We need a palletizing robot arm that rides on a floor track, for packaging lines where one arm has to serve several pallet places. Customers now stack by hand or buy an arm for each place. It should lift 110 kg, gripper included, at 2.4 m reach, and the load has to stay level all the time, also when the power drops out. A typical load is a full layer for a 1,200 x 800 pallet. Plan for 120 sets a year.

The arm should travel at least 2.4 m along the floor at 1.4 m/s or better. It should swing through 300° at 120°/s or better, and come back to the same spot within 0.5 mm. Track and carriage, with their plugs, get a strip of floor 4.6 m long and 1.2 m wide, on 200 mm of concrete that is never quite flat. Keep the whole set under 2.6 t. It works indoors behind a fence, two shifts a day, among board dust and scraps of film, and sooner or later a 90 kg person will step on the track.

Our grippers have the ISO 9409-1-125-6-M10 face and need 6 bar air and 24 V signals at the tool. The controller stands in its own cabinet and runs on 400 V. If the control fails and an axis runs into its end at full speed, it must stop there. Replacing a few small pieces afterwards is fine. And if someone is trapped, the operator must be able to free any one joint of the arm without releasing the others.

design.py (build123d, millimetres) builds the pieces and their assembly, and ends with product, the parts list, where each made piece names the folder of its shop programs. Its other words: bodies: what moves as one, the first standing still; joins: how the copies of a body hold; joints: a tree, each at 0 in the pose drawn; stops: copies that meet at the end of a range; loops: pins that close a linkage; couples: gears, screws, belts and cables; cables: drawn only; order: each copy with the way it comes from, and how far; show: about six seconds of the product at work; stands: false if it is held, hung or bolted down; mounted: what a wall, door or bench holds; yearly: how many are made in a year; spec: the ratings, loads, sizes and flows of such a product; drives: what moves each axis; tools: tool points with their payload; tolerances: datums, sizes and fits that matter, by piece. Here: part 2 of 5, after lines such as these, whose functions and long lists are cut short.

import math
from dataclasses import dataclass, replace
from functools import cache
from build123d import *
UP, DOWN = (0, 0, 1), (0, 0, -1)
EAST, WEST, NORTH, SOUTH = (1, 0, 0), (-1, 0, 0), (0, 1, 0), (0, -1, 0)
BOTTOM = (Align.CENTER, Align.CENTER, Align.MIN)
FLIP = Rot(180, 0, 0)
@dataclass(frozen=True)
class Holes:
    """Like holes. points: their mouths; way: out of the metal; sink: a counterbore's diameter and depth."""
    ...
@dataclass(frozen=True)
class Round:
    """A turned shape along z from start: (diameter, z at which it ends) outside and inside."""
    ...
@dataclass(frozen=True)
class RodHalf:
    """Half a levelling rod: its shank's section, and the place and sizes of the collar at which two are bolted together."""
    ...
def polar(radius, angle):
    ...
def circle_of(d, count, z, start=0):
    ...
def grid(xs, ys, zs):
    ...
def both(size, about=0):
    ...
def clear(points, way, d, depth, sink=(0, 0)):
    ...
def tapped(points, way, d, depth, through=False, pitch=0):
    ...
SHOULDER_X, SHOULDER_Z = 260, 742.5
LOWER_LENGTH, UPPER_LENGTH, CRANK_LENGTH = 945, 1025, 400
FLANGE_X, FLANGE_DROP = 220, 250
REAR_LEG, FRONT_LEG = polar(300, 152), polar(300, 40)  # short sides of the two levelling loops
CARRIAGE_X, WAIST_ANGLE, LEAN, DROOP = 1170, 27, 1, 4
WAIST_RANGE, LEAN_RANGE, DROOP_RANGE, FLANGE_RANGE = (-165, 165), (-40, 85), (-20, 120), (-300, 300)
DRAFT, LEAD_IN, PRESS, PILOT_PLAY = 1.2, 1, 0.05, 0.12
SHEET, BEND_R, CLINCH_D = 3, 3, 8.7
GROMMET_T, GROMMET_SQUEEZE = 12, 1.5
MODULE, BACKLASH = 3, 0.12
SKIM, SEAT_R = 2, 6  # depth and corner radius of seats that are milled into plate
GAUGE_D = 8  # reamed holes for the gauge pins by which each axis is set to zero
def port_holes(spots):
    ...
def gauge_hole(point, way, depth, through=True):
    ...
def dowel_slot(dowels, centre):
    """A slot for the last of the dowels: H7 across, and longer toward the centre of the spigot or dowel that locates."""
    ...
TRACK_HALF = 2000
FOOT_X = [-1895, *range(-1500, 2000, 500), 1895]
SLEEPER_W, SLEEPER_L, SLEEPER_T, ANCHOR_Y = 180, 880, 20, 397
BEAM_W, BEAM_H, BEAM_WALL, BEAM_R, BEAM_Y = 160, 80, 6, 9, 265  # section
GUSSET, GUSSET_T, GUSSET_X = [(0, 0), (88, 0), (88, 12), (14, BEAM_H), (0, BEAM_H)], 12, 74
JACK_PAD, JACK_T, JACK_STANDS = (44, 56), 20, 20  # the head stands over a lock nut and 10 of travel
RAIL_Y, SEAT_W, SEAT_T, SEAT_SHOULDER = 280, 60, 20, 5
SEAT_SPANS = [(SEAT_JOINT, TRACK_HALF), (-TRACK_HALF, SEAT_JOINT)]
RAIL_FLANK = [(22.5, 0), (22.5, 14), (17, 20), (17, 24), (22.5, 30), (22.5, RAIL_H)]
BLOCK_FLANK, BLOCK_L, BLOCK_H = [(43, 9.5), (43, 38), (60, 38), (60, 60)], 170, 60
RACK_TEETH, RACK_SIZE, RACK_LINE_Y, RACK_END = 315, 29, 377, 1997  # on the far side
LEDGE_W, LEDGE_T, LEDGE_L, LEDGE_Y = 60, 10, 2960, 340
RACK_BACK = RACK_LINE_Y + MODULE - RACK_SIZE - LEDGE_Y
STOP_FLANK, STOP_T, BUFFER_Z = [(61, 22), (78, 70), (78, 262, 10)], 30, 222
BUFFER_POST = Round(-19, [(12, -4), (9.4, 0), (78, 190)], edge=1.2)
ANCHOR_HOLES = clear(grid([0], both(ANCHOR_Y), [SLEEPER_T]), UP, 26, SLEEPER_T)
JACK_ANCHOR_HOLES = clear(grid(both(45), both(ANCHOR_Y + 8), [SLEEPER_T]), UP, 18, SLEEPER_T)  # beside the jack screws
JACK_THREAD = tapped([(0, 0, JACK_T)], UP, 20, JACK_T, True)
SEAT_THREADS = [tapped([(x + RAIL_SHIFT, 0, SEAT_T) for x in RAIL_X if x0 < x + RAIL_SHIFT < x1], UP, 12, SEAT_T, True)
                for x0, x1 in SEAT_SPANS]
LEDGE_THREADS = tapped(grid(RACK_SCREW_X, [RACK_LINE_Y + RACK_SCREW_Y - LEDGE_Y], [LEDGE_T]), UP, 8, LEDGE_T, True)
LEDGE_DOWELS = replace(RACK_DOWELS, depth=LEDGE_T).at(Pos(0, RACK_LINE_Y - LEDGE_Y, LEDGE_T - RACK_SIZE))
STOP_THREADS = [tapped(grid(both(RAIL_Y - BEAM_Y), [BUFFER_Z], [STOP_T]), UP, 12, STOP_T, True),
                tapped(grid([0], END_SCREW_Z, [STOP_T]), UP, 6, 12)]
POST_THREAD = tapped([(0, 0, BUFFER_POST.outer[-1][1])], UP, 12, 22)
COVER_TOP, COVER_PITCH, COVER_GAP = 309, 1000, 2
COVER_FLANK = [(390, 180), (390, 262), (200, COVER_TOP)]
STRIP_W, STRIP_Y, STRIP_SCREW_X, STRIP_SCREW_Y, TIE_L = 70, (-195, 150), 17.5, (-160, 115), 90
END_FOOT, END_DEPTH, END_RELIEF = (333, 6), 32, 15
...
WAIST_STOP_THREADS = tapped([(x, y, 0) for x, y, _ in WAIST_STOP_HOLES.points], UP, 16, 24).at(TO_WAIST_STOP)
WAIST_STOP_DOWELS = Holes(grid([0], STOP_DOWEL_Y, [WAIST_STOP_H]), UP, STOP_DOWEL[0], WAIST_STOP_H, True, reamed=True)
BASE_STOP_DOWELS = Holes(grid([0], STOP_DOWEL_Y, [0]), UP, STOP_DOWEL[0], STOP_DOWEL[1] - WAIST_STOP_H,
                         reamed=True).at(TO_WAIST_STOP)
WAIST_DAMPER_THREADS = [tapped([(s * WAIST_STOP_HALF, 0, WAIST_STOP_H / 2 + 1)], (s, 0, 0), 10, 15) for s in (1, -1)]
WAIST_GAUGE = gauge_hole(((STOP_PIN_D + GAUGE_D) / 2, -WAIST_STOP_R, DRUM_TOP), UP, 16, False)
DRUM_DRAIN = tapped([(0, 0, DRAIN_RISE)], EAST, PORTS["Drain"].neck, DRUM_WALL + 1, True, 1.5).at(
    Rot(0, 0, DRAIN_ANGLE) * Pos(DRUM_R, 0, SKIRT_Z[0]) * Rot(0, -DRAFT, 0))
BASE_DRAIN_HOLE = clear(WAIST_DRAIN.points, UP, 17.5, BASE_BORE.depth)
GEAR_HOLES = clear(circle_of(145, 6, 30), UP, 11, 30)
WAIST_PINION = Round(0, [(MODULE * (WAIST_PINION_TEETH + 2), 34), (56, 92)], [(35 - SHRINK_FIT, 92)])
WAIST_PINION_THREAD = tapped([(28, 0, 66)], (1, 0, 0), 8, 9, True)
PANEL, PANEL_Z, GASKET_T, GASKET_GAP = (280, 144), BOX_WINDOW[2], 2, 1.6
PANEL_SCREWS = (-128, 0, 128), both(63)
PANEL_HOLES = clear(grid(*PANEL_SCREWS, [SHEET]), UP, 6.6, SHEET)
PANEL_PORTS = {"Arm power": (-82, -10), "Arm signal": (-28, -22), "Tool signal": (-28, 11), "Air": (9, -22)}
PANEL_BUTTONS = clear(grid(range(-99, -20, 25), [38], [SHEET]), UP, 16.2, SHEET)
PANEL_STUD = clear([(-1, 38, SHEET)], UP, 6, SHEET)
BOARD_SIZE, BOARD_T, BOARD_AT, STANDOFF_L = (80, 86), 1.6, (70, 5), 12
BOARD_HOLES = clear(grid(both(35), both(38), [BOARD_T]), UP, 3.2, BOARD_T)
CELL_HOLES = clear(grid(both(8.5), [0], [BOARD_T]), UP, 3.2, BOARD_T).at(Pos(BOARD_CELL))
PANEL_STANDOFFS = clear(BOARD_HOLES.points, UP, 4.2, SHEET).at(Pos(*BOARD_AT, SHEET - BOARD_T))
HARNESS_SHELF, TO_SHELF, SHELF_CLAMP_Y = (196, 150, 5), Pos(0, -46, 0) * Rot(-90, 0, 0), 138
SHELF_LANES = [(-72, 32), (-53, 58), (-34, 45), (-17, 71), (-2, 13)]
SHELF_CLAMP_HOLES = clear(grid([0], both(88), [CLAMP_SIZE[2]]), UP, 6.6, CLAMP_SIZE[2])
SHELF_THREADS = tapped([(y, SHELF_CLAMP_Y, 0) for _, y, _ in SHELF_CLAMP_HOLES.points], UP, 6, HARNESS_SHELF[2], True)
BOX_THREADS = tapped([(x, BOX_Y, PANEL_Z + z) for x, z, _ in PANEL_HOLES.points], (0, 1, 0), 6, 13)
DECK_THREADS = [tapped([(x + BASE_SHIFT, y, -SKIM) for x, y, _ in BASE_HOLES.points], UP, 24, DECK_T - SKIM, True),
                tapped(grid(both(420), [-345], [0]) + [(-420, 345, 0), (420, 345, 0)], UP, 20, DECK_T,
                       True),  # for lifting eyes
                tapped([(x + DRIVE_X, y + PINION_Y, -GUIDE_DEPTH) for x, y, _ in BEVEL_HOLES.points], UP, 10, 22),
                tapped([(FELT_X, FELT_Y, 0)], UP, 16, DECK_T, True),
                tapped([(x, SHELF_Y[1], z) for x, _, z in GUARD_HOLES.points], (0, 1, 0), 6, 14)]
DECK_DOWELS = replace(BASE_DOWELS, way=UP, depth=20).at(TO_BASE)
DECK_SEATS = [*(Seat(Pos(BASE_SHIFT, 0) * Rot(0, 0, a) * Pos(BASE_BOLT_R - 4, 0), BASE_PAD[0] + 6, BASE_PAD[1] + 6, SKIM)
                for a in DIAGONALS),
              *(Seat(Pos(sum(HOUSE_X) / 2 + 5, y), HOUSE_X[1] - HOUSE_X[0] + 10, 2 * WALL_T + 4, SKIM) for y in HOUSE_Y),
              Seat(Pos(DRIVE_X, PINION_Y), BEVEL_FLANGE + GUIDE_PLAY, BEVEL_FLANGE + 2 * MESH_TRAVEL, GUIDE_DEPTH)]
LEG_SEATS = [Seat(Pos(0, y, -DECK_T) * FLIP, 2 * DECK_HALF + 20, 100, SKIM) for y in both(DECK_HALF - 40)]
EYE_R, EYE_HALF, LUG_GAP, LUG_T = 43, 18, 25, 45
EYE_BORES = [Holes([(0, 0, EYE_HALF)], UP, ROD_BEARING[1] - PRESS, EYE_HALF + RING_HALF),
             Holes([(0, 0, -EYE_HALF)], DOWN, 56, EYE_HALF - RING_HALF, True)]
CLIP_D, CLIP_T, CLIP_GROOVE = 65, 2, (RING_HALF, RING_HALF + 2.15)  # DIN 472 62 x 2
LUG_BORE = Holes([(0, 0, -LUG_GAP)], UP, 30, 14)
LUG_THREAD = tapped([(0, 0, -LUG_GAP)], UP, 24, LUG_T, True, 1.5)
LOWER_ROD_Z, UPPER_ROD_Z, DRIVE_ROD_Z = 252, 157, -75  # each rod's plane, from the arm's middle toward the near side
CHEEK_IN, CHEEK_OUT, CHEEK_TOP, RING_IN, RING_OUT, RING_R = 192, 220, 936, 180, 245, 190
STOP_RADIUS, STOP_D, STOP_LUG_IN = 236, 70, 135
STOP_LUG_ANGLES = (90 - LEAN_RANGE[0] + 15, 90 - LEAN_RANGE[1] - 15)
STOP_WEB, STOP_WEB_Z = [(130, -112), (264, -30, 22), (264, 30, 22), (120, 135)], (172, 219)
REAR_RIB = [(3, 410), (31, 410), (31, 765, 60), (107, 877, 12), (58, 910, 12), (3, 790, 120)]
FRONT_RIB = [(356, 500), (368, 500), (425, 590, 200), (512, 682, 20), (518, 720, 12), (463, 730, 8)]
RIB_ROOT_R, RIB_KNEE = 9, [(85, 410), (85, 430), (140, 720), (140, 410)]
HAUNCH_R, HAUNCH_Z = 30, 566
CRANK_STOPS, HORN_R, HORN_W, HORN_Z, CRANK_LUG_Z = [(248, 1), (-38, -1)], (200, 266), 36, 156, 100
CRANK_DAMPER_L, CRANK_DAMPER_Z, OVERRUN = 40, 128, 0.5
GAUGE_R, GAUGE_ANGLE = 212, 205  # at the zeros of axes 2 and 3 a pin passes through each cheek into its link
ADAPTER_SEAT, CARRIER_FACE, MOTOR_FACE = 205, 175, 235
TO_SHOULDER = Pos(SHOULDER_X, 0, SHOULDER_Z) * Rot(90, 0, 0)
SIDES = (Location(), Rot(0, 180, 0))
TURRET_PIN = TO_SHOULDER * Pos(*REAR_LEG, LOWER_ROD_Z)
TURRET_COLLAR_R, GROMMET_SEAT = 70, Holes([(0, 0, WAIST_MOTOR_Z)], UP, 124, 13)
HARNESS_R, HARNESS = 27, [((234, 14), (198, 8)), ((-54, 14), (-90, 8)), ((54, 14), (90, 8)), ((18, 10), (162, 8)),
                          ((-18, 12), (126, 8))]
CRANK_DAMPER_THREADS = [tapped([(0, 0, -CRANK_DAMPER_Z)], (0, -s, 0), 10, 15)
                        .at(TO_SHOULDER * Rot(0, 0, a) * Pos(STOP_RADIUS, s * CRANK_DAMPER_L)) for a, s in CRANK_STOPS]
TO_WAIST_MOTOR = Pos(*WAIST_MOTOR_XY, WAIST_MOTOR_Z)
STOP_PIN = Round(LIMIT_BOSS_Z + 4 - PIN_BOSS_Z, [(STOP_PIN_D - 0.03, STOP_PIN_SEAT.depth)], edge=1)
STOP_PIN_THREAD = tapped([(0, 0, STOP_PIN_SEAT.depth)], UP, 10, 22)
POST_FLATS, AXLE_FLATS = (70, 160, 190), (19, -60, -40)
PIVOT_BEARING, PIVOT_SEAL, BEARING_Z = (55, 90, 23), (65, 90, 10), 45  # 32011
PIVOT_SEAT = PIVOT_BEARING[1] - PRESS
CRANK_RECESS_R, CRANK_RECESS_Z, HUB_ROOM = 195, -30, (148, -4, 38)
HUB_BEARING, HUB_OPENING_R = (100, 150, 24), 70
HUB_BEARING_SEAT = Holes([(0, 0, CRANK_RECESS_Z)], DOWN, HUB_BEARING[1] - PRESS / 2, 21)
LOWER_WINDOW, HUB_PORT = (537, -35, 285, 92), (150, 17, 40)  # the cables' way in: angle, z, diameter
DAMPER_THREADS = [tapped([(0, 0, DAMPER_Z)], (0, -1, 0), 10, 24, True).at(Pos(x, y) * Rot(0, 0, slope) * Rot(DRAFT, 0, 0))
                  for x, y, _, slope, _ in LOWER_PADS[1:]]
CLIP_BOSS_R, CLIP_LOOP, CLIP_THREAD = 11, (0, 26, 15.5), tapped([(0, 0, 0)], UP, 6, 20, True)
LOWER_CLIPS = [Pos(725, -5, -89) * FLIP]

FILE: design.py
UPPER_CLIPS = [Pos(130, 122, -129) * Rot(0, 0, 20) * FLIP, Pos(912, -8, -63) * Rot(0, 0, 195) * FLIP]

# crank: z toward the far side
CRANK_HUB_R, CRANK_PARTING, CRANK_FLOOR, CRANK_WEB = 152, 102, 36, 123
JOURNAL_D, JOURNAL_L, JOURNAL_END = HUB_BEARING[0] - 0.03, HUB_BEARING[2] + 0.5, -CRANK_RECESS_Z - HUB_BEARING_SEAT.depth
JOURNAL_BOSS_R, JOURNAL_HOLLOW_R = 55, 36
CRANK_LEVER = [(60, -170), (475, -38, 50), (447, 72, 50), (226, 14, 60), (135, 110)]
# A deep rib runs from the hub to the lever's end, where it forks round the drive rod's eye.
CRANK_FORK = [(90, -88), (330, -78, 100), (470, -36, 46), (444, 68, 46), (345, 40, 60), (200, -22, 60), (110, -22)]
CRANK_SLOT = [(335, -130), (335, -36, 12), (225, 0), (225, 130), (530, 130), (530, -130)]
# Where each horn's face lies on the crank, and the side of it on which the horn stands
HORNS = [(Rot(0, 0, 180 - end + s * OVERRUN - a), s) for (a, s), end in zip(CRANK_STOPS, DROOP_RANGE)]
CRANK_GAUGE = gauge_hole((*polar(GAUGE_R, 180 - GAUGE_ANGLE), CRANK_WEB), UP, 14, False)
CRANK_PIN = Pos(CRANK_LENGTH, 0, -DRIVE_ROD_Z) * FLIP

# upper arm: x, belly, back, half width at the knee and at the back
UPPER_ROWS = [(-85, 95, 212, 120, 62), (35, 90, 236, 123, 64), (155, 80, 238, 118, 67), (275, 56, 227, 92, 68),
              (395, 33, 202, 76, 68), (515, 12, 175, 70, 66), (635, -8, 149, 66, 63), (755, -28, 124, 63, 60),
              (875, -46, 97, 60, 57), (1005, -58, 58, 58, 55)]
UPPER_WALL, EAR_R, EAR_OUT, ARM_CORNER = 8, 68, 126, 22
NEAR_EAR = [(-84, 118), (-84, -150, 83), (205, 92, 10), (190, 118)]
FAR_EAR = [(-80, 150), (-84, -150, 83), (205, 92, 10), (170, 150)]
TAIL = [(-452, -72, 50), (-90, 62, 60), (-60, 98), (180, 98), (180, 150, 30), (20, 226, 200), (-120, 208, 300),
        (-452, 55, 50)]
TAIL_Z, TAIL_SLOT, TAIL_SLOT_END = (-25, -122), (-52, -102), -235
TAIL_POCKET = [(-215, 35, 10), (-105, 80, 10), (-105, 188, 10), (-215, 138, 10)]
TAIL_PIN_PLACE = Pos(-CRANK_LENGTH, 0, DRIVE_ROD_Z)
TAIL_BORE = Holes([(-CRANK_LENGTH, 0, TAIL_Z[0])], UP, 50, 75)
FORK_BORE = Holes([(CRANK_LENGTH, 0, -TAIL_Z[0])], DOWN, TAIL_BORE.d, TAIL_BORE.depth)
UPPER_WINDOW, UPPER_SIDE_PORT = (809, 36, 165, 50, -11), (290, 150, 110, 60, -9)
UPPER_TOP_PORT = (288, 108, 62)
NAME_PAD, TO_NAME_PAD = [(0, 0, 4), (245, -42, 4), (256, 22, 4), (11, 64, 4)], Pos(392, 54, 78) * Rot(0, 2.3, 0)
EAR_BOSS = (128, 36, 24)
TAIL_FIXTURE_HOLE = clear([(-150, 110, TAIL_Z[0])], UP, 6.6, 24)
UPPER_FIXTURE_HOLES = [clear([(400, 130, 80 * s), (690, 65, 80 * s)], (0, 0, s), 6.6, 30)
                       for s in (1, -1)]

# rods
DRIVE_ROD = [(0, -44), (130, -38, 200), (320, 17, 200), (430, 17, 600), (620, -8, 400), (820, -45, 300),
             (LOWER_LENGTH, -44),
             (LOWER_LENGTH, 44), (640, 52, 900), (340, 73, 900), (0, 44)]
DRIVE_ROD_HALF, DRIVE_EYE_R, DRIVE_ROD_FLUTE = 16, 48, (450, 39, 330, 20, -3.5)
ROD_FIXTURE_HOLES = clear(grid((90, 850), [0], [DRIVE_ROD_HALF]), UP, 6.6, 2 * DRIVE_ROD_HALF)
# A crash on the rear stop pulls the lower rod with 40 to 60 kN, as the load hangs. Its bow then has 180 to 270 MPa, and each
# inner M12 of the collar takes 28 to 42 kN, of a preload of 55. The upper rod is straight, and its four M8 share alike.
ROD_BOW, ROD_KNEE = 72, 140
LOWER_HALF = RodHalf(60, 34, Pos(LOWER_LENGTH / 2, ROD_BOW) * Rot(0, 90, 0), 112, 28, clear(circle_of(88, 4, 0, 45), UP, 13, 20))
UPPER_HALF = RodHalf(44, 30, Pos(UPPER_LENGTH / 2, 0) * Rot(0, 90, 0), 96, 26, clear(circle_of(78, 4, 0, 45), UP, 9, 18))
# The arm stop's tyre is flat 3.5 degrees past the range; a hollow in the near cheek's top clears the collar so far
TYRE_OVERRUN, COLLAR_HOLLOW = 3.5, [(0, -70), (40, -70), (59, -35, 20), (59, 35, 20), (40, 70), (0, 70)]
TO_COLLAR_HOLLOW = TURRET_PIN * Rot(0, 0, 90 - LEAN_RANGE[1] - TYRE_OVERRUN) * LOWER_HALF.collar
ROD_SLEEVE = [(0, 56), (25, 58, 3), (25, 98, 3), (0, 100)]  # round the upper rod, next to each eye
COLLAR_DOWEL = Holes([(0, 0, 0)], UP, 12, 13, reamed=True)

# elbow link
LINK_LUG_Z, LINK_HUB_Z, LINK_HUB_R, LINK_LUG_R = (UPPER_ROD_Z + LUG_GAP, LOWER_ROD_Z - LUG_GAP), (166, 236), 79, 46
LINK_NECK = (62, 178)  # radius and end of the hub's inner step, which the upper rod swings past
LINK_MID, LINK_BAR, LINK_APEX = sum(LINK_LUG_Z) / 2, (40, 32), (0, -48)
LINK_BORES = [Holes([(0, 0, LINK_HUB_Z[1])], UP, PIVOT_SEAT, 29), Holes([(0, 0, LINK_HUB_Z[0])], DOWN, PIVOT_SEAT, 35)]
LINK_BOSS_Z, LINK_THREAD = 238, replace(LUG_THREAD, depth=44, through=False)
LINK_FIXTURE_HOLES = clear([(*p, LINK_MID + 16) for p in ((-150, 153), (110, 180), (-130, 45))], UP, 6.6,
                           32)
LINK_PINS = [Pos(*REAR_LEG, LOWER_ROD_Z), Pos(*FRONT_LEG, UPPER_ROD_Z) * FLIP]

# wrist: x forward from its pivot, y up
CUP_R, CUP_WALL, CUP_BOTTOM, CUP_FLOOR, CUP_RIM, CUP_BACK = 128, 14, -155, -95, -55, 85
WRIST_NEAR = [(-92, -22, 66), (92, CUP_BOTTOM, 30), (365, CUP_BOTTOM), (365, CUP_RIM), (330, CUP_RIM, 40), (272, 20, 90),
              (272, 236, 42), (187, 236, 42), (187, 62, 105), (-52, 68, 66)]
WRIST_FAR = [*WRIST_NEAR[:4], (200, CUP_RIM, 120), (30, 68, 66), WRIST_NEAR[-1]]
WRIST_EAR_R, CUP_OPENING = 65, 178
HORN_RIB, HORN_RIB_Z = [(192, -60, 10), (252, -60, 10), (252, 190), (192, 190)], (120, 100)  # inside the horn
WRIST_FIXTURE_HOLES = [clear([(60, -105, s * CUP_R), (190, -75, s * CUP_R), (110, -20, s * CUP_R)], (0, 0, s), 6.6,
                             CUP_WALL) for s in (1, -1)]
CUP_DRAINS = clear(grid((98, 118), both(100), [CUP_BOTTOM]), DOWN, 8,
                   CUP_FLOOR - CUP_BOTTOM).at(Rot(-90, 0, 0))
TO_AXIS_4 = Pos(FLANGE_X, 0, 0) * Rot(-90, 0, 0)
WRIST_PIN = Pos(*FRONT_LEG, UPPER_ROD_Z)
WRIST_SEAT_Z, WRIST_CASE_Z, WRIST_MOTOR_Z, OUTPUT_Z, WRIST_RATIO = -118, -138, -108, -205, 57
WRIST_BORE = Holes([(0, 0, WRIST_CASE_Z)], DOWN, 230 + PILOT_PLAY, WRIST_SEAT_Z - WRIST_CASE_Z).at(TO_AXIS_4)
CUP_MOUTH = [(0, CUP_BOTTOM), (119, CUP_BOTTOM), (118, -141), (112, -135), (112, -121),
             (0, -121)]  # as cast, with the lead-in
WRIST_THREADS = tapped(circle_of(210, 8, WRIST_SEAT_Z, 22.5), DOWN, 8, CUP_FLOOR - WRIST_SEAT_Z, True).at(TO_AXIS_4)
WRIST_ADAPTER = Round(WRIST_CASE_Z, [(229.95, WRIST_SEAT_Z), (170, WRIST_MOTOR_Z)],
                      [(160, -132), (60, -115), (WRIST_MOTOR.spigot, WRIST_MOTOR_Z - CORD_SEAT), (116.7, WRIST_MOTOR_Z)],
                      0.5)
WRIST_PORTS = tapped(grid(both(71), [0], [WRIST_MOTOR_Z]), UP, 8, 24, True, 1)  # oil in, air out
WRIST_DRAIN = tapped([(0, 79, -185)], (0, 1, 0), 8, 8.5, True, 1)
WRIST_ADAPTER_HOLES = clear(circle_of(210, 8, WRIST_CASE_Z, 22.5), DOWN, 9, 20)
WRIST_ADAPTER_THREADS = tapped(circle_of(175, 8, WRIST_CASE_Z, 22.5), DOWN, 8, 14.5)
WRIST_CASE = Round(-200, [(158, -156), (190, WRIST_CASE_Z), (159.96, -134)],
                   [(130.2, -190.1), (142.2, -159.9), (130.2, -134)])
WRIST_CASE_HOLES = clear(circle_of(175, 8, -156, 22.5), DOWN, 9, 18)
WRIST_OUTPUT = Round(OUTPUT_Z, [(130, -190), (142, -160), (130, -136)], [(40, -199), (0, -191), (22, -165), (44, -136)])
WRIST_INPUT = Round(-190, [(20, -164), (42, -120)], [(0, -158), (22, -120)])
OUTPUT_THREADS = tapped(circle_of(60, 8, OUTPUT_Z), DOWN, 10, 22)
# tool face to ISO 9409-1-125-6-M10
TOOL_FLANGE = Round(-FLANGE_DROP, [(160, -226), (140, OUTPUT_Z), (39.98, -200)], [(80, -242), (0, -200)])
FLANGE_HOLES = clear(OUTPUT_THREADS.points, DOWN, 11, 37, (17, 12)).at(Pos(0, 0, -37))
FLANGE_THREADS = tapped(circle_of(125, 6, -FLANGE_DROP, 30), DOWN, 10, 18)
FLANGE_DOWEL = Holes(circle_of(125, 1, -FLANGE_DROP), DOWN, 10, 12, reamed=True)
OUTPUT_DOWEL = Holes(circle_of(100, 1, OUTPUT_Z), DOWN, 8, 13, reamed=True)  # clocks the tool flange
FLANGE_SLOT = dowel_slot(replace(OUTPUT_DOWEL, way=UP), (0, 0, OUTPUT_Z))
# The flange's zero: a gauge pin in its rim touches one that hangs from the adapter
FLANGE_GAUGE = gauge_hole((-80, 0, -238), (-1, 0, 0), 12, False)
ADAPTER_GAUGE = gauge_hole((-104, GAUGE_D, WRIST_CASE_Z), DOWN, 12, False)
# The tool's air and signals end in a bracket on the far side
OUTLET, TO_OUTLET = (76, 58, 40), Pos(128, -105, -CUP_R) * Rot(90, 0, 0)
OUTLET_PORTS = {"Tool signal": (20, -34), "Air": (-14, -34)}
OUTLET_HOLES = clear(grid((-24, 6), [-SHEET], [28]), (0, -1, 0), 7, SHEET)
OUTLET_THREADS = tapped([(x, 0, z) for x, _, z in OUTLET_HOLES.points], (0, -1, 0), 6, 16).at(TO_OUTLET)

# ---------------------------------------------------------------- where the links stand

CARRIAGE = Pos(CARRIAGE_X, 0, DECK_Z)
BASE = CARRIAGE * TO_BASE
TURRET = BASE * Rot(0, 0, WAIST_ANGLE - 90)
SHOULDER = TURRET * TO_SHOULDER
LOWER_ARM = SHOULDER * Rot(0, 0, 90 - LEAN)
CRANK = SHOULDER * Rot(0, 0, -DROOP) * SIDES[1]
ELBOW = SHOULDER * Pos(*polar(LOWER_LENGTH, 90 - LEAN))
UPPER_ARM = ELBOW * Rot(0, 0, -DROOP)
WRIST = ELBOW * Pos(*polar(UPPER_LENGTH, -DROOP))
AXIS_4 = WRIST * TO_AXIS_4
DRIVE_LINK = SHOULDER * Pos(*polar(-CRANK_LENGTH, -DROOP), DRIVE_ROD_Z) * Rot(0, 0, 90 - LEAN)
LOWER_ROD = TURRET * TURRET_PIN * Rot(0, 0, 90 - LEAN)
UPPER_ROD = ELBOW * Pos(*FRONT_LEG, UPPER_ROD_Z) * Rot(0, 0, -DROOP)
EYES = [DRIVE_LINK, DRIVE_LINK * Pos(LOWER_LENGTH, 0), LOWER_ROD, LOWER_ROD * Pos(LOWER_LENGTH, 0) * SIDES[1],
        UPPER_ROD, UPPER_ROD * Pos(UPPER_LENGTH, 0) * SIDES[1]]
PINS = [CRANK * CRANK_PIN, UPPER_ARM * TAIL_PIN_PLACE, TURRET * TURRET_PIN, ELBOW * LINK_PINS[0],
        ELBOW * LINK_PINS[1], WRIST * WRIST_PIN]
PIVOT_BEARINGS = [*(p * s * Pos(0, 0, BEARING_Z) for p in (ELBOW, WRIST) for s in SIDES),
                  *(ELBOW * b.seats(-b.depth)[0] for b in LINK_BORES)]
PIVOT_SEALS = [p * Pos(0, 0, PIVOT_BEARING[2] + 1) for p in PIVOT_BEARINGS[:4] + PIVOT_BEARINGS[5:]]
CHEEKS, HUBS = [SHOULDER * side for side in SIDES], [LOWER_ARM, CRANK]
ARM_MOTORS = [TURRET * TO_WAIST_MOTOR * Rot(0, 0, 90), *(p * Pos(0, 0, MOTOR_FACE) for p in CHEEKS)]
WAIST_ROTOR = TURRET * TO_WAIST_MOTOR * Rot(0, 0, WAIST_MOTOR_ANGLE + 180 / WAIST_PINION_TEETH)
ARM_ROTORS = [WAIST_ROTOR, *ARM_MOTORS[1:]]
GEAR = TURRET * Rot(0, 0, WAIST_MOTOR_ANGLE)
FLANGE_MOTOR = AXIS_4 * Pos(0, 0, WRIST_MOTOR_Z) * Rot(0, 0, 180)
WRIST_INPUT_PLACE = AXIS_4 * Rot(0, 0, 180)
WALLS = [CARRIAGE * wall for wall in TO_WALLS]
GEARBOX = WALLS[0] * Pos(DRIVE_X, DRIVE_Z, WALL_T)
CARRIAGE_MOTOR = GEARBOX * Pos(0, 0, GEARBOX_L)
BEVEL = CARRIAGE * Pos(DRIVE_X, PINION_Y, 0)
BEVEL_INPUT = BEVEL * Pos(0, 0, DRIVE_Z) * Rot(90, 0, 0)
COUPLING = GEARBOX * Pos(0, 0, -165)
PINION, FELT = (Pos(CARRIAGE_X + x, y, PINION_Z)
                * Rot(0, 0, (RACK_END - CARRIAGE_X - x) / (math.pi * MODULE) * 360 / teeth - 90)
                for x, y, teeth in ((DRIVE_X, PINION_Y, PINION_TEETH), (FELT_X, FELT_Y, FELT_TEETH)))
PANEL_PLACE = BASE * Pos(0, BOX_Y + GASKET_GAP, PANEL_Z) * Rot(90, 180, 0)
BOARD = PANEL_PLACE * Pos(*BOARD_AT, SHEET - STANDOFF_L) * FLIP
BED_SIDES = (Location(), Rot(0, 0, 180))
ENDS = [side * Plane.YZ.offset(TRACK_HALF).location for side in BED_SIDES]
STOPS = [end * Pos(y, 0, 0) for end in ENDS for y in both(BEAM_Y)]
LEGS = [Pos(CARRIAGE_X + x, 0, 0) * side * Pos(0, RAIL_Y, 0) for side in BED_SIDES for x in LEG_X]
CHAIN_ENDS = [Pos(0, CHAIN_Y, SLEEPER_T + SHEET), Pos(CARRIAGE_X, CHAIN_Y, LEG_PAD + BRACKET_T)]
HANGER = Pos(CARRIAGE_X + HANGER_X, HANGER_Y, HANGER_Z) * Rot(0, 0, -90) * FLIP
CLAMPS = [*(Pos(x, 0, 0) * CHAIN_ENDS[0] for x in TRAY_CLAMP_X), *(end * Pos(0, 0, SHEET) for end in CHAIN_ENDS), HANGER]
CLIPS = [*(LOWER_ARM * clip for clip in LOWER_CLIPS), *(UPPER_ARM * clip for clip in UPPER_CLIPS)]
HUB_GROMMET = LOWER_ARM * Rot(0, 0, HUB_PORT[0]) * Pos(HUB_ROOM[0] + 2, 0, HUB_PORT[1]) * Rot(0, 90, 0)
INLET_PLACE = ENDS[0] * Pos(0, 0, STOP_T)
EARTH_STUDS = [PANEL_PLACE * PANEL_STUD.seats(-SHEET)[0] * Rot(0, 0, -105) * FLIP,
               INLET_PLACE * INLET_STUD.seats(-SHEET)[0] * FLIP]
EARTH_LUGS = [Pos(FOOT_X[-1], TRAY_SCREW_Y[1], SLEEPER_T) * Rot(0, 0, 10), *EARTH_STUDS,
              EARTH_STUDS[1] * Pos(0, 0, 1) * Rot(0, 0, 70)]
FIXED_STOP, DRAIN_UNION = BASE * TO_WAIST_STOP, BASE * DRUM_DRAIN.seats()[0]
DAMPERS = [FIXED_STOP * t.seats()[0] for t in WAIST_DAMPER_THREADS]
ARM_DAMPERS = [LOWER_ARM * t.seats()[0] for t in DAMPER_THREADS]
CRANK_DAMPERS = [TURRET * t.seats()[0] for t in CRANK_DAMPER_THREADS]
SHELF = PANEL_PLACE * TO_SHELF
SHELF_CLAMP = SHELF * Pos(0, SHELF_CLAMP_Y) * Rot(0, 0, -90)
INLETS, SOCKETS, OUTLETS = STATIONS = [{kind: place * Pos(*p, SHEET) for kind, p in spots.items()} for place, spots in (
    (INLET_PLACE, INLET_PORTS), (PANEL_PLACE, PANEL_PORTS), (WRIST * TO_OUTLET, OUTLET_PORTS))]
MOTORS = [(CARRIAGE_MOTOR, TRACK_MOTOR), *((p, ARM_MOTOR) for p in ARM_MOTORS), (FLANGE_MOTOR, WRIST_MOTOR)]
PLUGS = [[p * Pos(x, -m.body / 2 - 18, m.socket_z) * Rot(90 - 90 * m.socket_way, 0, 0) for p, m in MOTORS]
         for x in SOCKET_X]


# ---------------------------------------------------------------- features that many pieces share

def outline(corners, plane=Plane.XY):
    """A sketch through corners (x, y) or (x, y, radius)."""
    with BuildSketch(plane) as sketch:
        Polygon(*[c[:2] for c in corners], align=None)
        for x, y, radius in (c for c in corners if any(c[2:])):
            fillet(sketch.vertices().sort_by_distance((x, y, 0))[0], radius)
    return sketch.sketch


def mirrored(flank):
    return [*flank, *((-c[0], *c[1:]) for c in reversed(flank))]


def oblong(x, y, length, width, angle=0, plane=Plane.XY):
    with BuildSketch(plane) as sketch:
        with Locations((x, y)):
            SlotOverall(length, width, rotation=angle)
    return sketch.sketch


def panel(x, y, width, height, radius, plane=Plane.XY):
    with BuildSketch(plane) as sketch:
        with Locations((x, y)):
            RectangleRounded(width, height, radius)
    return sketch.sketch


def round_corners(shape):
    """(radius, z) round a turned shape, up the outside and down the inside, with its edges chamfered."""
    def side(steps):
        starts = [shape.start] + [z for _, z in steps]
        return [Vector(d / 2, z) for (d, end), start in zip(steps, starts) for z in (start, end)]

    ring = side(shape.outer) + side(shape.inner or [(0, shape.outer[-1][1])])[::-1]
    corners = []
    for a, b, c in zip(ring[-1:] + ring, ring, ring[1:] + ring[:1]):
        if b.X > 0 and (b - a).cross(c - b).Z > 0:
            size = min(shape.edge, 0.9 * (b - a).length, 0.9 * (c - b).length)
            corners += [b + (a - b).normalized() * size, b + (c - b).normalized() * size]
        else:
            corners.append(b)
    return [(p.X, p.Y) for p in corners]


def half_section(shape):
    return outline(round_corners(shape), Plane.XZ)


def bent_section(line, plane, thickness=SHEET, radius=BEND_R):
    """The section of a bent sheet that lies to the left of line."""
    points = [Vector(p) for p in line]
    ways = [(b - a).normalized() for a, b in zip(points, points[1:])]
    right, left = [], []
    for p, a, b in zip(points, ways[:1] + ways, ways + ways[-1:]):
        q, turn = p + Vector(UP).cross(a + b) * (thickness / (1 + a.dot(b))), a.cross(b).Z
        radii = [(), ()] if abs(turn) < 1e-6 else [(radius + thickness * (turn > 0),), (radius + thickness * (turn < 0),)]
        right.append((p.X, p.Y, *radii[0]))
        left.append((q.X, q.Y, *radii[1]))
    return outline(right + left[::-1], plane)


def arm_section(row, wall=0):
    """An arm's section: crowned for draft at both edges, full width up to a knee, then drawn in."""
    x, y0, y1, wide, narrow = row
    y0, y1, wide, narrow = y0 + wall, y1 - wall, wide - wall, narrow - wall
    crown, radius = math.tan(math.radians(2)), ARM_CORNER - wall
    half = [(y0 + crown * wide, wide - 1, radius), (y0 + 0.36 * (y1 - y0), wide, 40), (y1 - crown * narrow, narrow, radius)]
    return outline([(y0, 0), *half, (y1, 0), *((y, -z, r) for y, z, r in reversed(half))], Plane.YZ.offset(x))


def gear_outline(teeth):
    """Involute teeth, 20 degrees, with a tooth on +x."""
    pitch = MODULE * teeth / 2
    base, root, tip = pitch * math.cos(math.radians(20)), pitch - 1.25 * MODULE, pitch + MODULE

    def roll(r):
        return math.degrees(math.tan(angle := math.acos(min(base / r, 1))) - angle)

    def flank(r, centre, side):
        return polar(r, centre + side * (90 / teeth - math.degrees(BACKLASH / 2 / pitch) + roll(pitch) - roll(r)))

    radii = [max(base, root) + (tip - max(base, root)) * k / 4 for k in range(5)]
    with BuildSketch() as sketch:
        with BuildLine():
            for centre in (360 * k / teeth for k in range(teeth)):
                for side in (-1, 1):
                    Spline(*[flank(r, centre, side) for r in radii])
                    if base > root:
                        Line(flank(root, centre, side), flank(base, centre, side))
                Line(flank(tip, centre, -1), flank(tip, centre, 1))
                Line(flank(root, centre, 1), flank(root, centre + 360 / teeth, -1))
        make_face()
    return sketch.sketch


def boss(x, y, radius, root, face, edge=0):
    """A round cast boss along z that narrows from its root to its face."""
    taper = abs(face - root) * math.tan(math.radians(DRAFT))
    return ring([(0, root), (radius, root), (radius - taper, face, edge), (0, face)]).moved(Pos(x, y))


def slab(corners, root, face, edge=5):
    """A cast plate along z that narrows from its root to its face, with that face's edges rounded."""
    with BuildPart() as part:
        extrude(outline(corners), abs(face - root), taper=DRAFT)
        if edge:
            fillet(part.faces().sort_by(Axis.Z)[-1].edges(), edge)
    return (part.part if face > root else part.part.mirror(Plane.XY)).moved(Pos(0, 0, root))


def rib(corners, root, face, radius):
    """A cast rib that stands on a wall at root, with a fillet all round its foot."""
    with BuildPart() as part:
        add(slab(corners, 0, abs(face - root), 3))
        box = part.part.bounding_box()
        with Locations((box.center().X, box.center().Y, -1)):
            wall = Box(2 * box.diagonal, 2 * box.diagonal, 1, align=BOTTOM)
        fillet(part.faces().filter_by(Plane.XY).sort_by(Axis.Z)[1].inner_wires()[0].edges(), radius)
        add(wall, mode=Mode.SUBTRACT)
    return (part.part if face > root else part.part.mirror(Plane.XY)).moved(Pos(0, 0, root))


def ring(corners):
    with BuildPart() as part:
        revolve(outline(corners, Plane.XZ), Axis.Z)
    return part.part


def cut_round(holes, corners):
    tool = ring(corners)
    with Locations(*holes.seats(holes.sink[1])):
        add(tool, mode=Mode.SUBTRACT)


def drill(*sets):
    """Drilled, counterbored, reamed and tapped holes."""
    for holes in sets:
        r, core, (sink_d, sink_depth) = holes.d / 2, holes.core / 2, holes.sink
        mouth = [(sink_d / 2, 1), (sink_d / 2, -sink_depth), (r, -sink_depth)] if sink_d else [(r, 0)]
        if holes.pitch and not holes.through:
            end = [(r, -holes.depth), (core, -holes.depth), (core, -holes.drilled), (0, -holes.drilled)]
        else:
            end = [(r, -holes.drilled), (0, -holes.drilled)]
        cut_round(holes, [(0, mouth[0][1]), *mouth, *end])


def bore(*sets):
    """Flat-bottomed seats with a lead-in."""
    for holes in sets:
        r = holes.d / 2
        cut_round(holes, [(0, 0), (r + LEAD_IN, 0), (r, -LEAD_IN), (r, -holes.depth), (0, -holes.depth)])


def mill_seats(*seats):
    for seat in seats:
        extrude(panel(0, 0, seat.length, seat.width, SEAT_R, Plane(seat.place)), -seat.depth, mode=Mode.SUBTRACT)


def mill_slot(slot):
    extrude(oblong(0, 0, slot.length, slot.width, plane=Plane(slot.place)), -slot.depth, mode=Mode.SUBTRACT)


def pin_seat(place, lug_thread=LUG_THREAD):
    bore(LUG_BORE.at(place))
    drill(lug_thread.at(place))


def eye_seat(x):
    bore(*[b.at(Pos(x, 0)) for b in EYE_BORES])
    with Locations((x, 0, CLIP_GROOVE[0])):
        Cylinder(CLIP_D / 2, CLIP_GROOVE[1] - CLIP_GROOVE[0], align=BOTTOM, mode=Mode.SUBTRACT)


def key(motor, z0, z1):
    with Locations((motor.shaft / 2, 0, z0)):
        Box(2 * motor.key[1], motor.key[0] - 0.02, z1 - z0, align=BOTTOM)


def keyway(motor, z0, z1):
    with Locations((motor.shaft / 2, 0, z0)):
        Box(2 * (motor.key[1] + 0.3), motor.key[0], z1 - z0, align=BOTTOM, mode=Mode.SUBTRACT)


def spanner_flats(across, z0, z1):
    with Locations(*grid([0], both(across / 2 + 10), [z0])):
        Box(2 * across, 20, z1 - z0, align=BOTTOM, mode=Mode.SUBTRACT)


def motor_threads(motor, z=0):
    return tapped(circle_of(motor.circle, 4, z, 45), UP, motor.screw, motor.screw + 9)


def motor_holes(motor):
    return clear(circle_of(motor.circle, 4, MOTOR_FLANGE_T, 45), UP, motor.screw * 1.125, MOTOR_FLANGE_T)


def motor_seat(motor):
    return [Holes([(0, 0, 0)], UP, 121, CORD_SEAT), Holes([(0, 0, -CORD_SEAT)], UP, motor.spigot, 5)]


def set_screw_thread(radius, z, motor):
    return tapped([(radius, 0, z)], (1, 0, 0), 8, radius - motor.shaft / 2, True)


def on_key(motor, z):
    """Where a set screw stands with its tip on the key."""
    return Pos(motor.shaft / 2 + motor.key[1] + 8, 0, z) * Rot(0, 90, 0)


def clip_bosses(clips):
    with Locations(*clips):
        add(boss(0, 0, CLIP_BOSS_R, -9, 0, 1))


def grommet(sketch, cables):
    """Rubber sheet that grips cables (x, y, diameter, angle); each is pushed in through a slit at that angle."""
    with BuildPart() as part:
        with BuildSketch():
            add(sketch)
            for x, y, d, angle in cables:
                with Locations(Pos(x, y) * Rot(0, 0, angle)):
                    Circle(d / 2 - 0.2, mode=Mode.SUBTRACT)
                    Rectangle(60, 0.5, align=(Align.MIN, Align.CENTER), mode=Mode.SUBTRACT)
        extrude(amount=GROMMET_T)
    return part.part


def turned(shape, *holes):
    with BuildPart() as part:
        revolve(half_section(shape), Axis.Z)
        drill(*holes)
    return part.part

# ---------------------------------------------------------------- track bed and covers

def make_sleeper():
    with BuildPart() as part:
        extrude(panel(0, 0, SLEEPER_W, SLEEPER_L, 12), SLEEPER_T)
        drill(ANCHOR_HOLES, SLEEPER_THREADS)
    return part.part


def make_jack_sleeper():
    with BuildPart() as part:
        add(make_sleeper())
        drill(JACK_ANCHOR_HOLES)
    return part.part


def make_bed_beam():
    with BuildPart() as part:
        with BuildSketch(Plane.YZ):
            RectangleRounded(BEAM_W, BEAM_H, BEAM_R)
            RectangleRounded(BEAM_W - 2 * BEAM_WALL, BEAM_H - 2 * BEAM_WALL, BEAM_R - BEAM_WALL, mode=Mode.SUBTRACT)
        extrude(amount=TRACK_HALF, both=True)
    return part.part


def make_gusset():
    with BuildPart() as part:
        extrude(outline(GUSSET), GUSSET_T)
    return part.part


def make_jack_pad():
    with BuildPart() as part:
        extrude(panel(0, 0, *JACK_PAD, 6), JACK_T)
        drill(JACK_THREAD)
    return part.part


def shouldered_bar(span, width, thickness, shoulder, side):
    """A flat bar that is milled down to its thickness but for a shoulder along one side."""
    edge, top = side * width / 2, thickness + SEAT_SHOULDER
    section = [(-edge, 0), (edge, 0), (edge, top), (shoulder, top), (shoulder, thickness), (-edge, thickness)]
    extrude(outline(section, Plane.YZ.offset(sum(span) / 2)), (span[1] - span[0]) / 2, both=True)


def rail_seat(k):
    with BuildPart() as part:
        shouldered_bar(SEAT_SPANS[k], SEAT_W, SEAT_T, RAIL_FLANK[0][0], 1)
        drill(SEAT_THREADS[k])
    return part.part


def make_rail_seat():
    return rail_seat(0)


def make_short_rail_seat():
    return rail_seat(1)


def make_rack_ledge():
    with BuildPart() as part:
        shouldered_bar(both(LEDGE_L / 2), LEDGE_W, LEDGE_T, RACK_BACK, -1)
        drill(LEDGE_THREADS, LEDGE_DOWELS)
    return part.part


def make_stop_plate():
    with BuildPart() as part:
        extrude(outline(mirrored(STOP_FLANK)), STOP_T)
        drill(*STOP_THREADS)
    return part.part


def make_buffer_post():
    with BuildPart() as part:
        revolve(half_section(BUFFER_POST), Axis.Z)
        drill(POST_THREAD)
        spanner_flats(*POST_FLATS)
    return part.part


def make_top_cover():
    with BuildPart() as part:
        extrude(bent_section(mirrored(COVER_FLANK), Plane.YZ), (COVER_PITCH - COVER_GAP) / 2, both=True)
        drill(COVER_HOLES, COVER_NUTS)
    return part.part


def make_joint_strip():
    with BuildPart() as part:
        extrude(panel(0, sum(STRIP_Y) / 2, STRIP_W, STRIP_Y[1] - STRIP_Y[0], 4), SHEET)
        drill(STRIP_HOLES)
    return part.part


def make_cover_tie():
    with BuildPart() as part:
        extrude(panel(0, 0, STRIP_W, TIE_L, 4), SHEET)
        drill(TIE_HOLES)
    return part.part


def make_end_cover():
    """A face with a lip bent back along its sides, slopes and top; the corners are relieved."""
    corners, bend = [Vector(c) for c in mirrored([END_FOOT, *COVER_FLANK])], BEND_R + SHEET
    with BuildPart() as part:
        with BuildSketch():
            Polygon(*corners, align=None)
            offset(amount=-bend - 2 * SHEET, kind=Kind.INTERSECTION)
            for y, z, width, height in END_WINDOWS:
                with Locations((-y, z), (y, z)):
                    RectangleRounded(width, height, 4, mode=Mode.SUBTRACT)
        extrude(amount=SHEET)
        for a, b in zip(corners, corners[1:]):
            way = (b - a).normalized()
            plane = Plane(b - way * END_RELIEF / 2, x_dir=way.cross(Vector(UP)), z_dir=-way)
            lip = [(0, SHEET - END_DEPTH), (0, SHEET), (-bend - 2 * SHEET, SHEET)]
            start = plane.offset(END_RELIEF / 2 * (b == corners[-1]))
            extrude(bent_section(lip, start), (b - a).length - END_RELIEF * (1.5 if END_FOOT[1] in (a.Y, b.Y) else 1))
        drill(END_HOLES)
    return part.part


def make_inlet_cover():
    with BuildPart() as part:
        add(make_end_cover())
        drill(*port_holes(INLET_PORTS), INLET_STUD)
    return part.part


def make_cover_support():
    top, x = COVER_TOP - SHEET, STRIP_W / 2
    with BuildPart() as part:
        section = bent_section([(x, top), (-x, top), (-x, SLEEPER_T), (x, SLEEPER_T)], Plane.XZ.offset(-SUPPORT_HEAD),
                               SUPPORT_T, SUPPORT_R)
        extrude(section, SUPPORT_HEAD - SUPPORT_POST[0])
        lane = [(SUPPORT_POST[1], 0), (SUPPORT_HEAD, 0), (SUPPORT_HEAD, SUPPORT_ARM_Z),
                (SUPPORT_POST[1], SUPPORT_ARM_Z, 30)]
        extrude(outline(lane, Plane.YZ), STRIP_W, both=True, mode=Mode.SUBTRACT)
        drill(SUPPORT_HOLES, SUPPORT_THREADS)
    return part.part


def make_chain_tray():
    left, right = both(TRAY_W / 2, CHAIN_Y)
    with BuildPart() as part:
        section = bent_section([(left, TRAY_H), (left, 0), (right, 0), (right, TRAY_H)], Plane.YZ.offset(TRAY_X[0]))
        extrude(section, TRAY_X[1] - TRAY_X[0])
        drill(TRAY_HOLES)
    return part.part


def comb(width, lanes, holes, relief=0):
    """It presses cables (y, diameter) onto what it is screwed to; the teeth between them end short by relief."""
    thick, _, height = CLAMP_SIZE
    with BuildPart() as part:
        with BuildSketch(Plane.YZ):
            add(outline(mirrored([(width / 2, 0), (width / 2, height, 3)])))
            for y, d in lanes:
                add(oblong(y, 0, 2 * (d - CLAMP_BITE), d, 90), mode=Mode.SUBTRACT)
            if relief:
                (y0, _), (y1, _) = min(lanes), max(lanes)
                add(outline([(y0, 0), (y1, 0), (y1, relief), (y0, relief)]), mode=Mode.SUBTRACT)
        extrude(amount=thick / 2, both=True)
        drill(holes)
    return part.part


def make_cable_clamp():
    return comb(CLAMP_SIZE[1], [lane for lanes in CHAIN_LANES.values() for lane in lanes], CLAMP_HOLES, CLAMP_RELIEF)


# ---------------------------------------------------------------- carriage

@cache
def leg_skin(stock=0):
    """A hook that stands on a ball block, passes under the cover's skirt and rises to the carriage plate."""
    sole, pad, top, edge = LEG_SOLE - stock, LEG_PAD + 3.5, LEG_TOP + stock, BLOCK_FLANK[-1][0]
    hook = [(-edge - 2, sole), (edge, sole), (edge + 2, LEG_SOLE + 3), (edge + 12, LEG_SOLE + 3, 4),
            (edge + 12, LEG_KEEL, 8), (LEG_OUT - 14, LEG_KEEL, 12), (LEG_OUT, LEG_POCKET_Z[1]), (LEG_OUT, top),
            (LEG_WEB[0], top), (LEG_WEB[0], LEG_GROOVE[1], 6), (*LEG_GROOVE, 6), (LEG_GROOVE[0], LEG_PAD - 3, 10),
            (edge + 6, LEG_PAD - 3), *mirrored([(edge + 2, pad), (LEG_RAM, pad, 2.5), (LEG_RAM, LEG_RAM_TOP + 3, 3)])]
    with BuildPart() as part:
        for side in (-1, 1):
            add(Plane.YZ * slab(hook, 0, side * LEG_HALF, 0))
    return part.part


@cache
def leg_room():
    with BuildPart() as part:
        outer = Plane.XZ.offset(-LEG_WEB[1])
        extrude(panel(0, sum(LEG_POCKET_Z) / 2, 2 * (LEG_HALF - LEG_RIB), LEG_POCKET_Z[1] - LEG_POCKET_Z[0], 10, outer),
                -70)
        fillet(part.faces().sort_by(Axis.Y)[0].edges(), 6)
        with BuildSketch(outer):
            with Locations((0, LEG_EYE_Z)):
                Circle(LEG_EYE_D / 2)
        extrude(amount=LEG_WEB[1] - LEG_WEB[0] + 2)
    return part.part


def make_carriage_leg():
    edge = BLOCK_FLANK[-1][0]
    with BuildPart() as part:
        add(leg_skin(4))
        add(leg_room(), mode=Mode.SUBTRACT)
        with Locations((0, 0, LEG_SOLE - 10), (0, LEG_SCREW_Y, LEG_TOP), (0, 0, LEG_RAM_TOP)):  # the milled sole and tops
            Box(2 * LEG_HALF, 2 * edge + 14, 10, align=BOTTOM, mode=Mode.SUBTRACT)
        with Locations(*grid([0], both((LEG_RAM + edge + 10) / 2), [LEG_PAD])):  # the seats of the screw heads
            Box(2 * LEG_HALF, edge - LEG_RAM + 4, 10, align=BOTTOM, mode=Mode.SUBTRACT)
        drill(LEG_THREADS, LEG_HOLES, LEG_BRACKET_THREADS, LEG_DOWELS, RAM_THREADS, RAM_DOWEL)
    return part.part


def make_leg_tie():
    with BuildPart() as part:
        Box(*LEG_TIE, align=BOTTOM)
        drill(LEG_TIE_HOLES, LEG_TIE_DOWELS)
    return part.part


def deck_blank():
    half, (x0, x1), (y0, y1) = DECK_HALF, HOUSE_X, SHELF_Y
    with BuildPart() as part:
        extrude(outline([(-half, -half, 6), (half, -half, 6), (half, y0, 10), (x1, y0), (x1, y1), (x0 - 6, y1),
                         (x0 - 6, half, 10), (-half, half, 6)]), -DECK_T)
        with Locations((DRIVE_X, PINION_Y)):
            Hole(NECK_D / 2 + 3)
    return part.part


def make_carriage_plate():
    with BuildPart() as part:
        add(deck_blank())
        mill_seats(*DECK_SEATS, *LEG_SEATS)
        drill(DECK_HOLES, DECK_DOWELS, OIL_HOLE, DECK_FIXTURE_HOLES, *DECK_THREADS)
        drill(DECK_WALL_HOLES, DECK_WALL_DOWELS, DECK_HANGER_HOLES, DECK_LEG_DOWELS)
    return part.part


def wall_blank(stock=0):
    (x0, x1), foot, top = HOUSE_X, -SKIM - stock, HOUSE_H - SHEET
    with BuildPart() as part:
        extrude(outline([(x0 + 4, foot), (x1 - 4, foot), (x1 - 4, top, 6), (x0 + 4, top, 6)]), WALL_T)
    return part.part


def make_back_wall():
    with BuildPart() as part:
        add(wall_blank())
        drill(WALL_THREADS, BACK_FOOT_THREADS, PUSH_THREADS)
    return part.part


def gearbox_wall_blank(stock=0):
    with BuildPart() as part:
        add(wall_blank(stock))
        extrude(oblong(DRIVE_X, MOTOR_CABLE_Z, *WALL_WINDOW), WALL_T, mode=Mode.SUBTRACT)
        drill(replace(WALL_BORE, d=WALL_BORE.d - 2 * stock))
    return part.part


def make_gearbox_wall():
    with BuildPart() as part:
        add(gearbox_wall_blank())
        bore(WALL_BORE)
        drill(*WALL_HOLES, WALL_THREADS, WALL_FOOT_THREADS, WALL_DOWEL)
        mill_slot(WALL_SLOT)
    return part.part


def make_drive_hood():
    (x0, x1), (y0, y1) = HOUSE_X, HOUSE_Y
    with BuildPart() as part:
        extrude(bent_section([(x1, 1), (x1, HOUSE_H), (x0, HOUSE_H), (x0, 1)], Plane.XZ.offset(-y1)), y1 - y0)
        with Locations(HOOD_PORT[:2]):
            Hole(HOOD_PORT[2] / 2)
        y, width, height = HOOD_NOTCH
        extrude(panel(y, 0, width, 2 * height, 10, Plane.YZ.offset(x0)), SHEET, mode=Mode.SUBTRACT)
        drill(HOOD_HOLES)
    return part.part


def make_pinion_guard():
    """A back, two sides and a floor round both pinions; it is open toward the rack."""
    (x0, x1), y, z, relief = GUARD_X, SHELF_Y[1] + SHEET, GUARD_Z - DECK_Z, BEND_R + SHEET + 2
    (near, low), (far, high) = [(a, b - DECK_Z) for a, b in GUARD_EDGE]
    top = -DECK_T - 2
    with BuildPart() as part:
        extrude(bent_section([(x1, near), (x1, y), (x0, y), (x0, near)], Plane.XY.offset(top)), top - z - relief, DOWN)
        extrude(outline([(near, low), (far, high), (far, 0), (near, 0)], Plane.YZ), x1, mode=Mode.SUBTRACT)
        extrude(bent_section([(GUARD_LIP, z), (y, z), (y, -4)], Plane.YZ.offset((x0 + x1) / 2)), (x1 - x0) / 2 - relief,
                both=True)
        drill(GUARD_HOLES)
    return part.part


def make_cable_hanger():
    with BuildPart() as part:
        Box(WALL_T, CLAMP_SIZE[1], LEG_TOP - HANGER_Z, align=(Align.CENTER, Align.CENTER, Align.MAX))
        drill(HANGER_THREADS, HANGER_FOOT_THREADS)
    return part.part


def make_hood_grommet():
    """It is bonded into the hood's notch, and lifts off the cables with the hood."""
    _, width, height = HOOD_NOTCH
    return grommet(outline(mirrored([(width / 2, 0), (width / 2, height, 10)])),
                   [(y, MOTOR_CABLE_Z, d, -90) for y, d in zip(HOOD_LANES, TRACK_CABLE_D)])


def make_wall_grommet():
    motor_cables = [(x, MOTOR_CABLE_Z, d, -90) for x, d in zip(SOCKET_X, TRACK_CABLE_D)]
    plug = oblong(0, MOTOR_CABLE_Z, *(size + GROMMET_SQUEEZE for size in WALL_WINDOW))
    return grommet(plug, [*motor_cables, (*OIL_TUBE, -90)])


def make_chain_bracket():
    with BuildPart() as part:
        extrude(panel(0, sum(BRACKET_Y) / 2, BRACKET_W, BRACKET_Y[1] - BRACKET_Y[0], 6), BRACKET_T)
        drill(BRACKET_HOLES, BRACKET_THREADS)
    return part.part


def cut_teeth(shape, teeth):
    """Takes the tooth gaps out of the blank's first step."""
    with BuildSketch(mode=Mode.PRIVATE) as gaps:
        Circle(shape.outer[0][0] / 2 + 1)
        add(gear_outline(teeth), mode=Mode.SUBTRACT)
    extrude(gaps.sketch, shape.outer[0][1], mode=Mode.SUBTRACT)


def make_track_pinion():
    with BuildPart() as part:
        revolve(half_section(TRACK_PINION), Axis.Z)
        cut_teeth(TRACK_PINION, PINION_TEETH)
        keyway(TRACK_MOTOR, 0, TRACK_PINION.outer[-1][1])
        drill(TRACK_PINION_THREAD)
    return part.part


def make_felt_axle():
    with BuildPart() as part:
        revolve(half_section(FELT_AXLE), Axis.Z)
        drill(FELT_AXLE_THREAD)
        spanner_flats(*AXLE_FLATS)
    return part.part


# ---------------------------------------------------------------- base and waist

@cache
def base_skin(stock=0):
    reach, half = BASE_FOOT_R, BASE_FOOT_W / 2
    root = SKIRT_HALF * math.sqrt(2) - half
    foot = [(root, -half, 30), (reach, -half, 24), (reach, half, 24), (root, half, 30)]
    skirt = [(*tuple(Vector(x, y).rotate(Axis.Z, a))[:2], r) for a in DIAGONALS for x, y, r in foot]
    box = [(-BOX_HALF, 200), (BOX_HALF, 200), (BOX_HALF, BOX_Y + 6, 8), (-BOX_HALF, BOX_Y + 6, 8)]
    with BuildPart() as rib:
        with BuildSketch(Plane.XY.offset(SKIRT_Z[1] - 2)):
            with Locations((DRUM_R + 22, 0)):
                RectangleRounded(130, BASE_RIB_T + 6, 6)
        with BuildSketch(Plane.XY.offset(DRUM_TOP - 12)):
            with Locations((DRUM_R - 22, 0)):
                RectangleRounded(40, BASE_RIB_T, 6)
        loft()
    with BuildPart() as part:
        add(slab(skirt, *SKIRT_Z, 4))
        add(boss(0, 0, DRUM_R, SKIRT_Z[0], DRUM_TOP, 8))
        add(slab(box, SKIRT_Z[0], DRUM_TOP - 3, 3))
        add(boss(0, 0, 248, DRUM_TOP, DRUM_TOP + 6, 3))
        add(boss(0, 0, BASE_SEAT_R, DRUM_TOP, BASE_SEAT_Z + stock))
        with Locations(*[Rot(0, 0, a) * Pos(0, y) for a in DIAGONALS for y in both(half - 14)]):
            add(rib.part)
        add([boss(x, y, LIMIT_BOSS_D / 2, DRUM_TOP - 1, LIMIT_BOSS_Z, 2) for x, y, _ in LIMIT_THREADS.points])
        extrude(panel(0, WAIST_STOP_Y, *WAIST_STOP_PAD, 6, Plane.XY.offset(DRUM_TOP - 5)), LIMIT_BOSS_Z + stock - DRUM_TOP + 5,
                taper=DRAFT)
        pad = [(BASE_BOLT_R + sx * BASE_PAD[0] / 2 - 4, sy * BASE_PAD[1] / 2, BASE_PAD_R)
               for sx, sy in ((-1, -1), (1, -1), (1, 1), (-1, 1))]
        with Locations(*[Rot(0, 0, a) for a in DIAGONALS]):
            add(slab(pad, SKIRT_Z[0], -stock, 0))
    return part.part


@cache
def base_room():
    """The hollow under the roof, between six ribs; it is open downward."""
    inner, half = HUB_CIRCLE / 2, ROOF_RIB_T / 2
    with BuildPart() as rib:
        add(slab([(inner, -half), (DRUM_R, -half), (DRUM_R, half), (inner, half)], BASE_ROOF + 1, SKIRT_Z[1], 0))
        extrude(outline(ROOF_RIB_ARCH, Plane.XZ), ROOF_RIB_T, both=True, mode=Mode.SUBTRACT)
    with BuildPart() as part:
        add(boss(0, 0, DRUM_R - DRUM_WALL, SKIRT_Z[0] - 1, BASE_ROOF, 10))
        add(ring(SEAT_UNDERSIDE), mode=Mode.SUBTRACT)
        with PolarLocations(0, ROOF_RIBS):
            add(rib.part, mode=Mode.SUBTRACT)
        add(slab(mirrored(ROOF_PAD), BASE_ROOF + 1, ROOF_PAD_Z, 3), mode=Mode.SUBTRACT)
        add(boss(*WAIST_GAUGE.points[0][:2], 2 * GAUGE_D, BASE_ROOF + 1, ROOF_PAD_Z + 3, 4), mode=Mode.SUBTRACT)
    return part.part


def base_window(reach=10):
    with BuildPart() as part:
        extrude(panel(0, BOX_WINDOW[2], *BOX_WINDOW[:2], 12, Plane.XZ.offset(-BOX_Y - reach)), reach + 125)
    return part.part


def make_base():
    with BuildPart() as part:
        add(base_skin())
        add([base_room(), base_window()], mode=Mode.SUBTRACT)
        with Locations((0, BOX_Y + 10, 0)):  # the milled face for the connector plate
            Box(2 * BOX_HALF + 10, 20, DRUM_TOP, align=BOTTOM, mode=Mode.SUBTRACT)
        bore(BASE_BORE)
        mill_slot(BASE_SLOT)
        drill(BASE_HOLES, BASE_DOWEL, BASE_HUB_HOLES, LIMIT_THREADS, WAIST_STOP_THREADS, BOX_THREADS, BASE_FIXTURE_HOLES)
        drill(FLOOR_THREADS, BASE_STOP_DOWELS, WAIST_GAUGE, BASE_DRAIN_HOLE, DRUM_DRAIN)
    return part.part


def make_base_floor():
    with BuildPart() as part:
        with BuildSketch(Plane.XY.offset(SKIRT_Z[0])):
            RegularPolygon(FLOOR_HALF, 8, major_radius=False, rotation=22.5)
        extrude(amount=-FLOOR_T)
        drill(FLOOR_HOLES)
    return part.part


def make_waist_stop():
    with BuildPart() as part:
        extrude(outline(mirrored(WAIST_STOP_FLANK)), WAIST_STOP_H)
        drill(WAIST_STOP_HOLES, WAIST_STOP_DOWELS, *WAIST_DAMPER_THREADS)
    return part.part


def make_connector_plate():
    with BuildPart() as part:
        extrude(panel(0, 0, *PANEL, 6), SHEET)
        drill(PANEL_HOLES, *port_holes(PANEL_PORTS), PANEL_BUTTONS, PANEL_STUD, PANEL_STANDOFFS)
    return part.part


def make_harness_shelf():
    with BuildPart() as part:
        Box(*HARNESS_SHELF, align=(Align.CENTER, Align.MIN, Align.MAX))
        drill(SHELF_THREADS)
    return part.part


def make_harness_clamp():
    lanes = [(x, d) for xs, pair in zip(SHELF_LANES, HARNESS) for x, (_, d) in zip(xs, pair)]
    return comb(HARNESS_SHELF[0], lanes, SHELF_CLAMP_HOLES)


def make_plate_gasket():
    with BuildPart() as part:
        with BuildSketch():
            RectangleRounded(*PANEL, 6)
            RectangleRounded(*BOX_WINDOW[:2], 12, mode=Mode.SUBTRACT)
            with Locations(*grid(*PANEL_SCREWS, [0])):
                Circle(PANEL_HOLES.d / 2, mode=Mode.SUBTRACT)
        extrude(amount=GASKET_T)
    return part.part


def make_measurement_board():
    with BuildPart() as part:
        Box(*BOARD_SIZE, BOARD_T, align=BOTTOM)
        drill(BOARD_HOLES, CELL_HOLES)
    return part.part


def make_cable_tube():
    with BuildPart() as part:
        revolve(half_section(CABLE_TUBE), Axis.Z)
        drill(TUBE_HOLES)
    return part.part


def make_centre_gear():
    with BuildPart() as part:
        revolve(half_section(CENTRE_GEAR), Axis.Z)
        cut_teeth(CENTRE_GEAR, GEAR_TEETH)
        drill(GEAR_HOLES)
    return part.part


def make_waist_pinion():
    with BuildPart() as part:
        revolve(half_section(WAIST_PINION), Axis.Z)
        cut_teeth(WAIST_PINION, WAIST_PINION_TEETH)
        keyway(ARM_MOTOR, 0, WAIST_PINION.outer[-1][1])
        drill(WAIST_PINION_THREAD)
    return part.part


def make_stop_pin():
    return turned(STOP_PIN, STOP_PIN_THREAD)


def make_waist_grommet():
    with BuildSketch() as disc:
        Circle((GROMMET_SEAT.d + GROMMET_SQUEEZE) / 2)
    return grommet(disc.sketch, [(*polar(HARNESS_R, angle), d, angle) for pair in HARNESS for angle, d in pair])

# ---------------------------------------------------------------- turret and shoulder

def stop_ribs():
    """The two ribs whose heads stop the lower arm, with z outward."""
    (x0, _), (x1, _), low = *REAR_RIB[:2], STOP_LUG_IN - HAUNCH_R
    haunch = [(HAUNCH_Z, low - 1), (HAUNCH_Z, STOP_LUG_IN, HAUNCH_R), (CHEEK_TOP, STOP_LUG_IN), (CHEEK_TOP, low - 1)]
    with BuildPart() as part:
        add(slab(FRONT_RIB, STOP_WEB_Z[1] - 6, low, 0))
        extrude(outline(haunch, Plane.YZ), 2 * SHOULDER_X, EAST, mode=Mode.SUBTRACT)
        add(Pos(SHOULDER_X, SHOULDER_Z) * Rot(0, 0, STOP_LUG_ANGLES[1]) * slab(STOP_WEB, *STOP_WEB_Z, 4))
        add(boss(SHOULDER_X, SHOULDER_Z, RING_R + 5, low - 1, RING_IN, 7), mode=Mode.SUBTRACT)
        add(rib(REAR_RIB, CHEEK_IN, STOP_LUG_IN, RIB_ROOT_R))
        extrude(outline([corner[::-1] for corner in RIB_KNEE], Plane.YZ.offset((x0 + x1) / 2)), (x1 - x0) / 2 - 5, both=True)
    return part.part
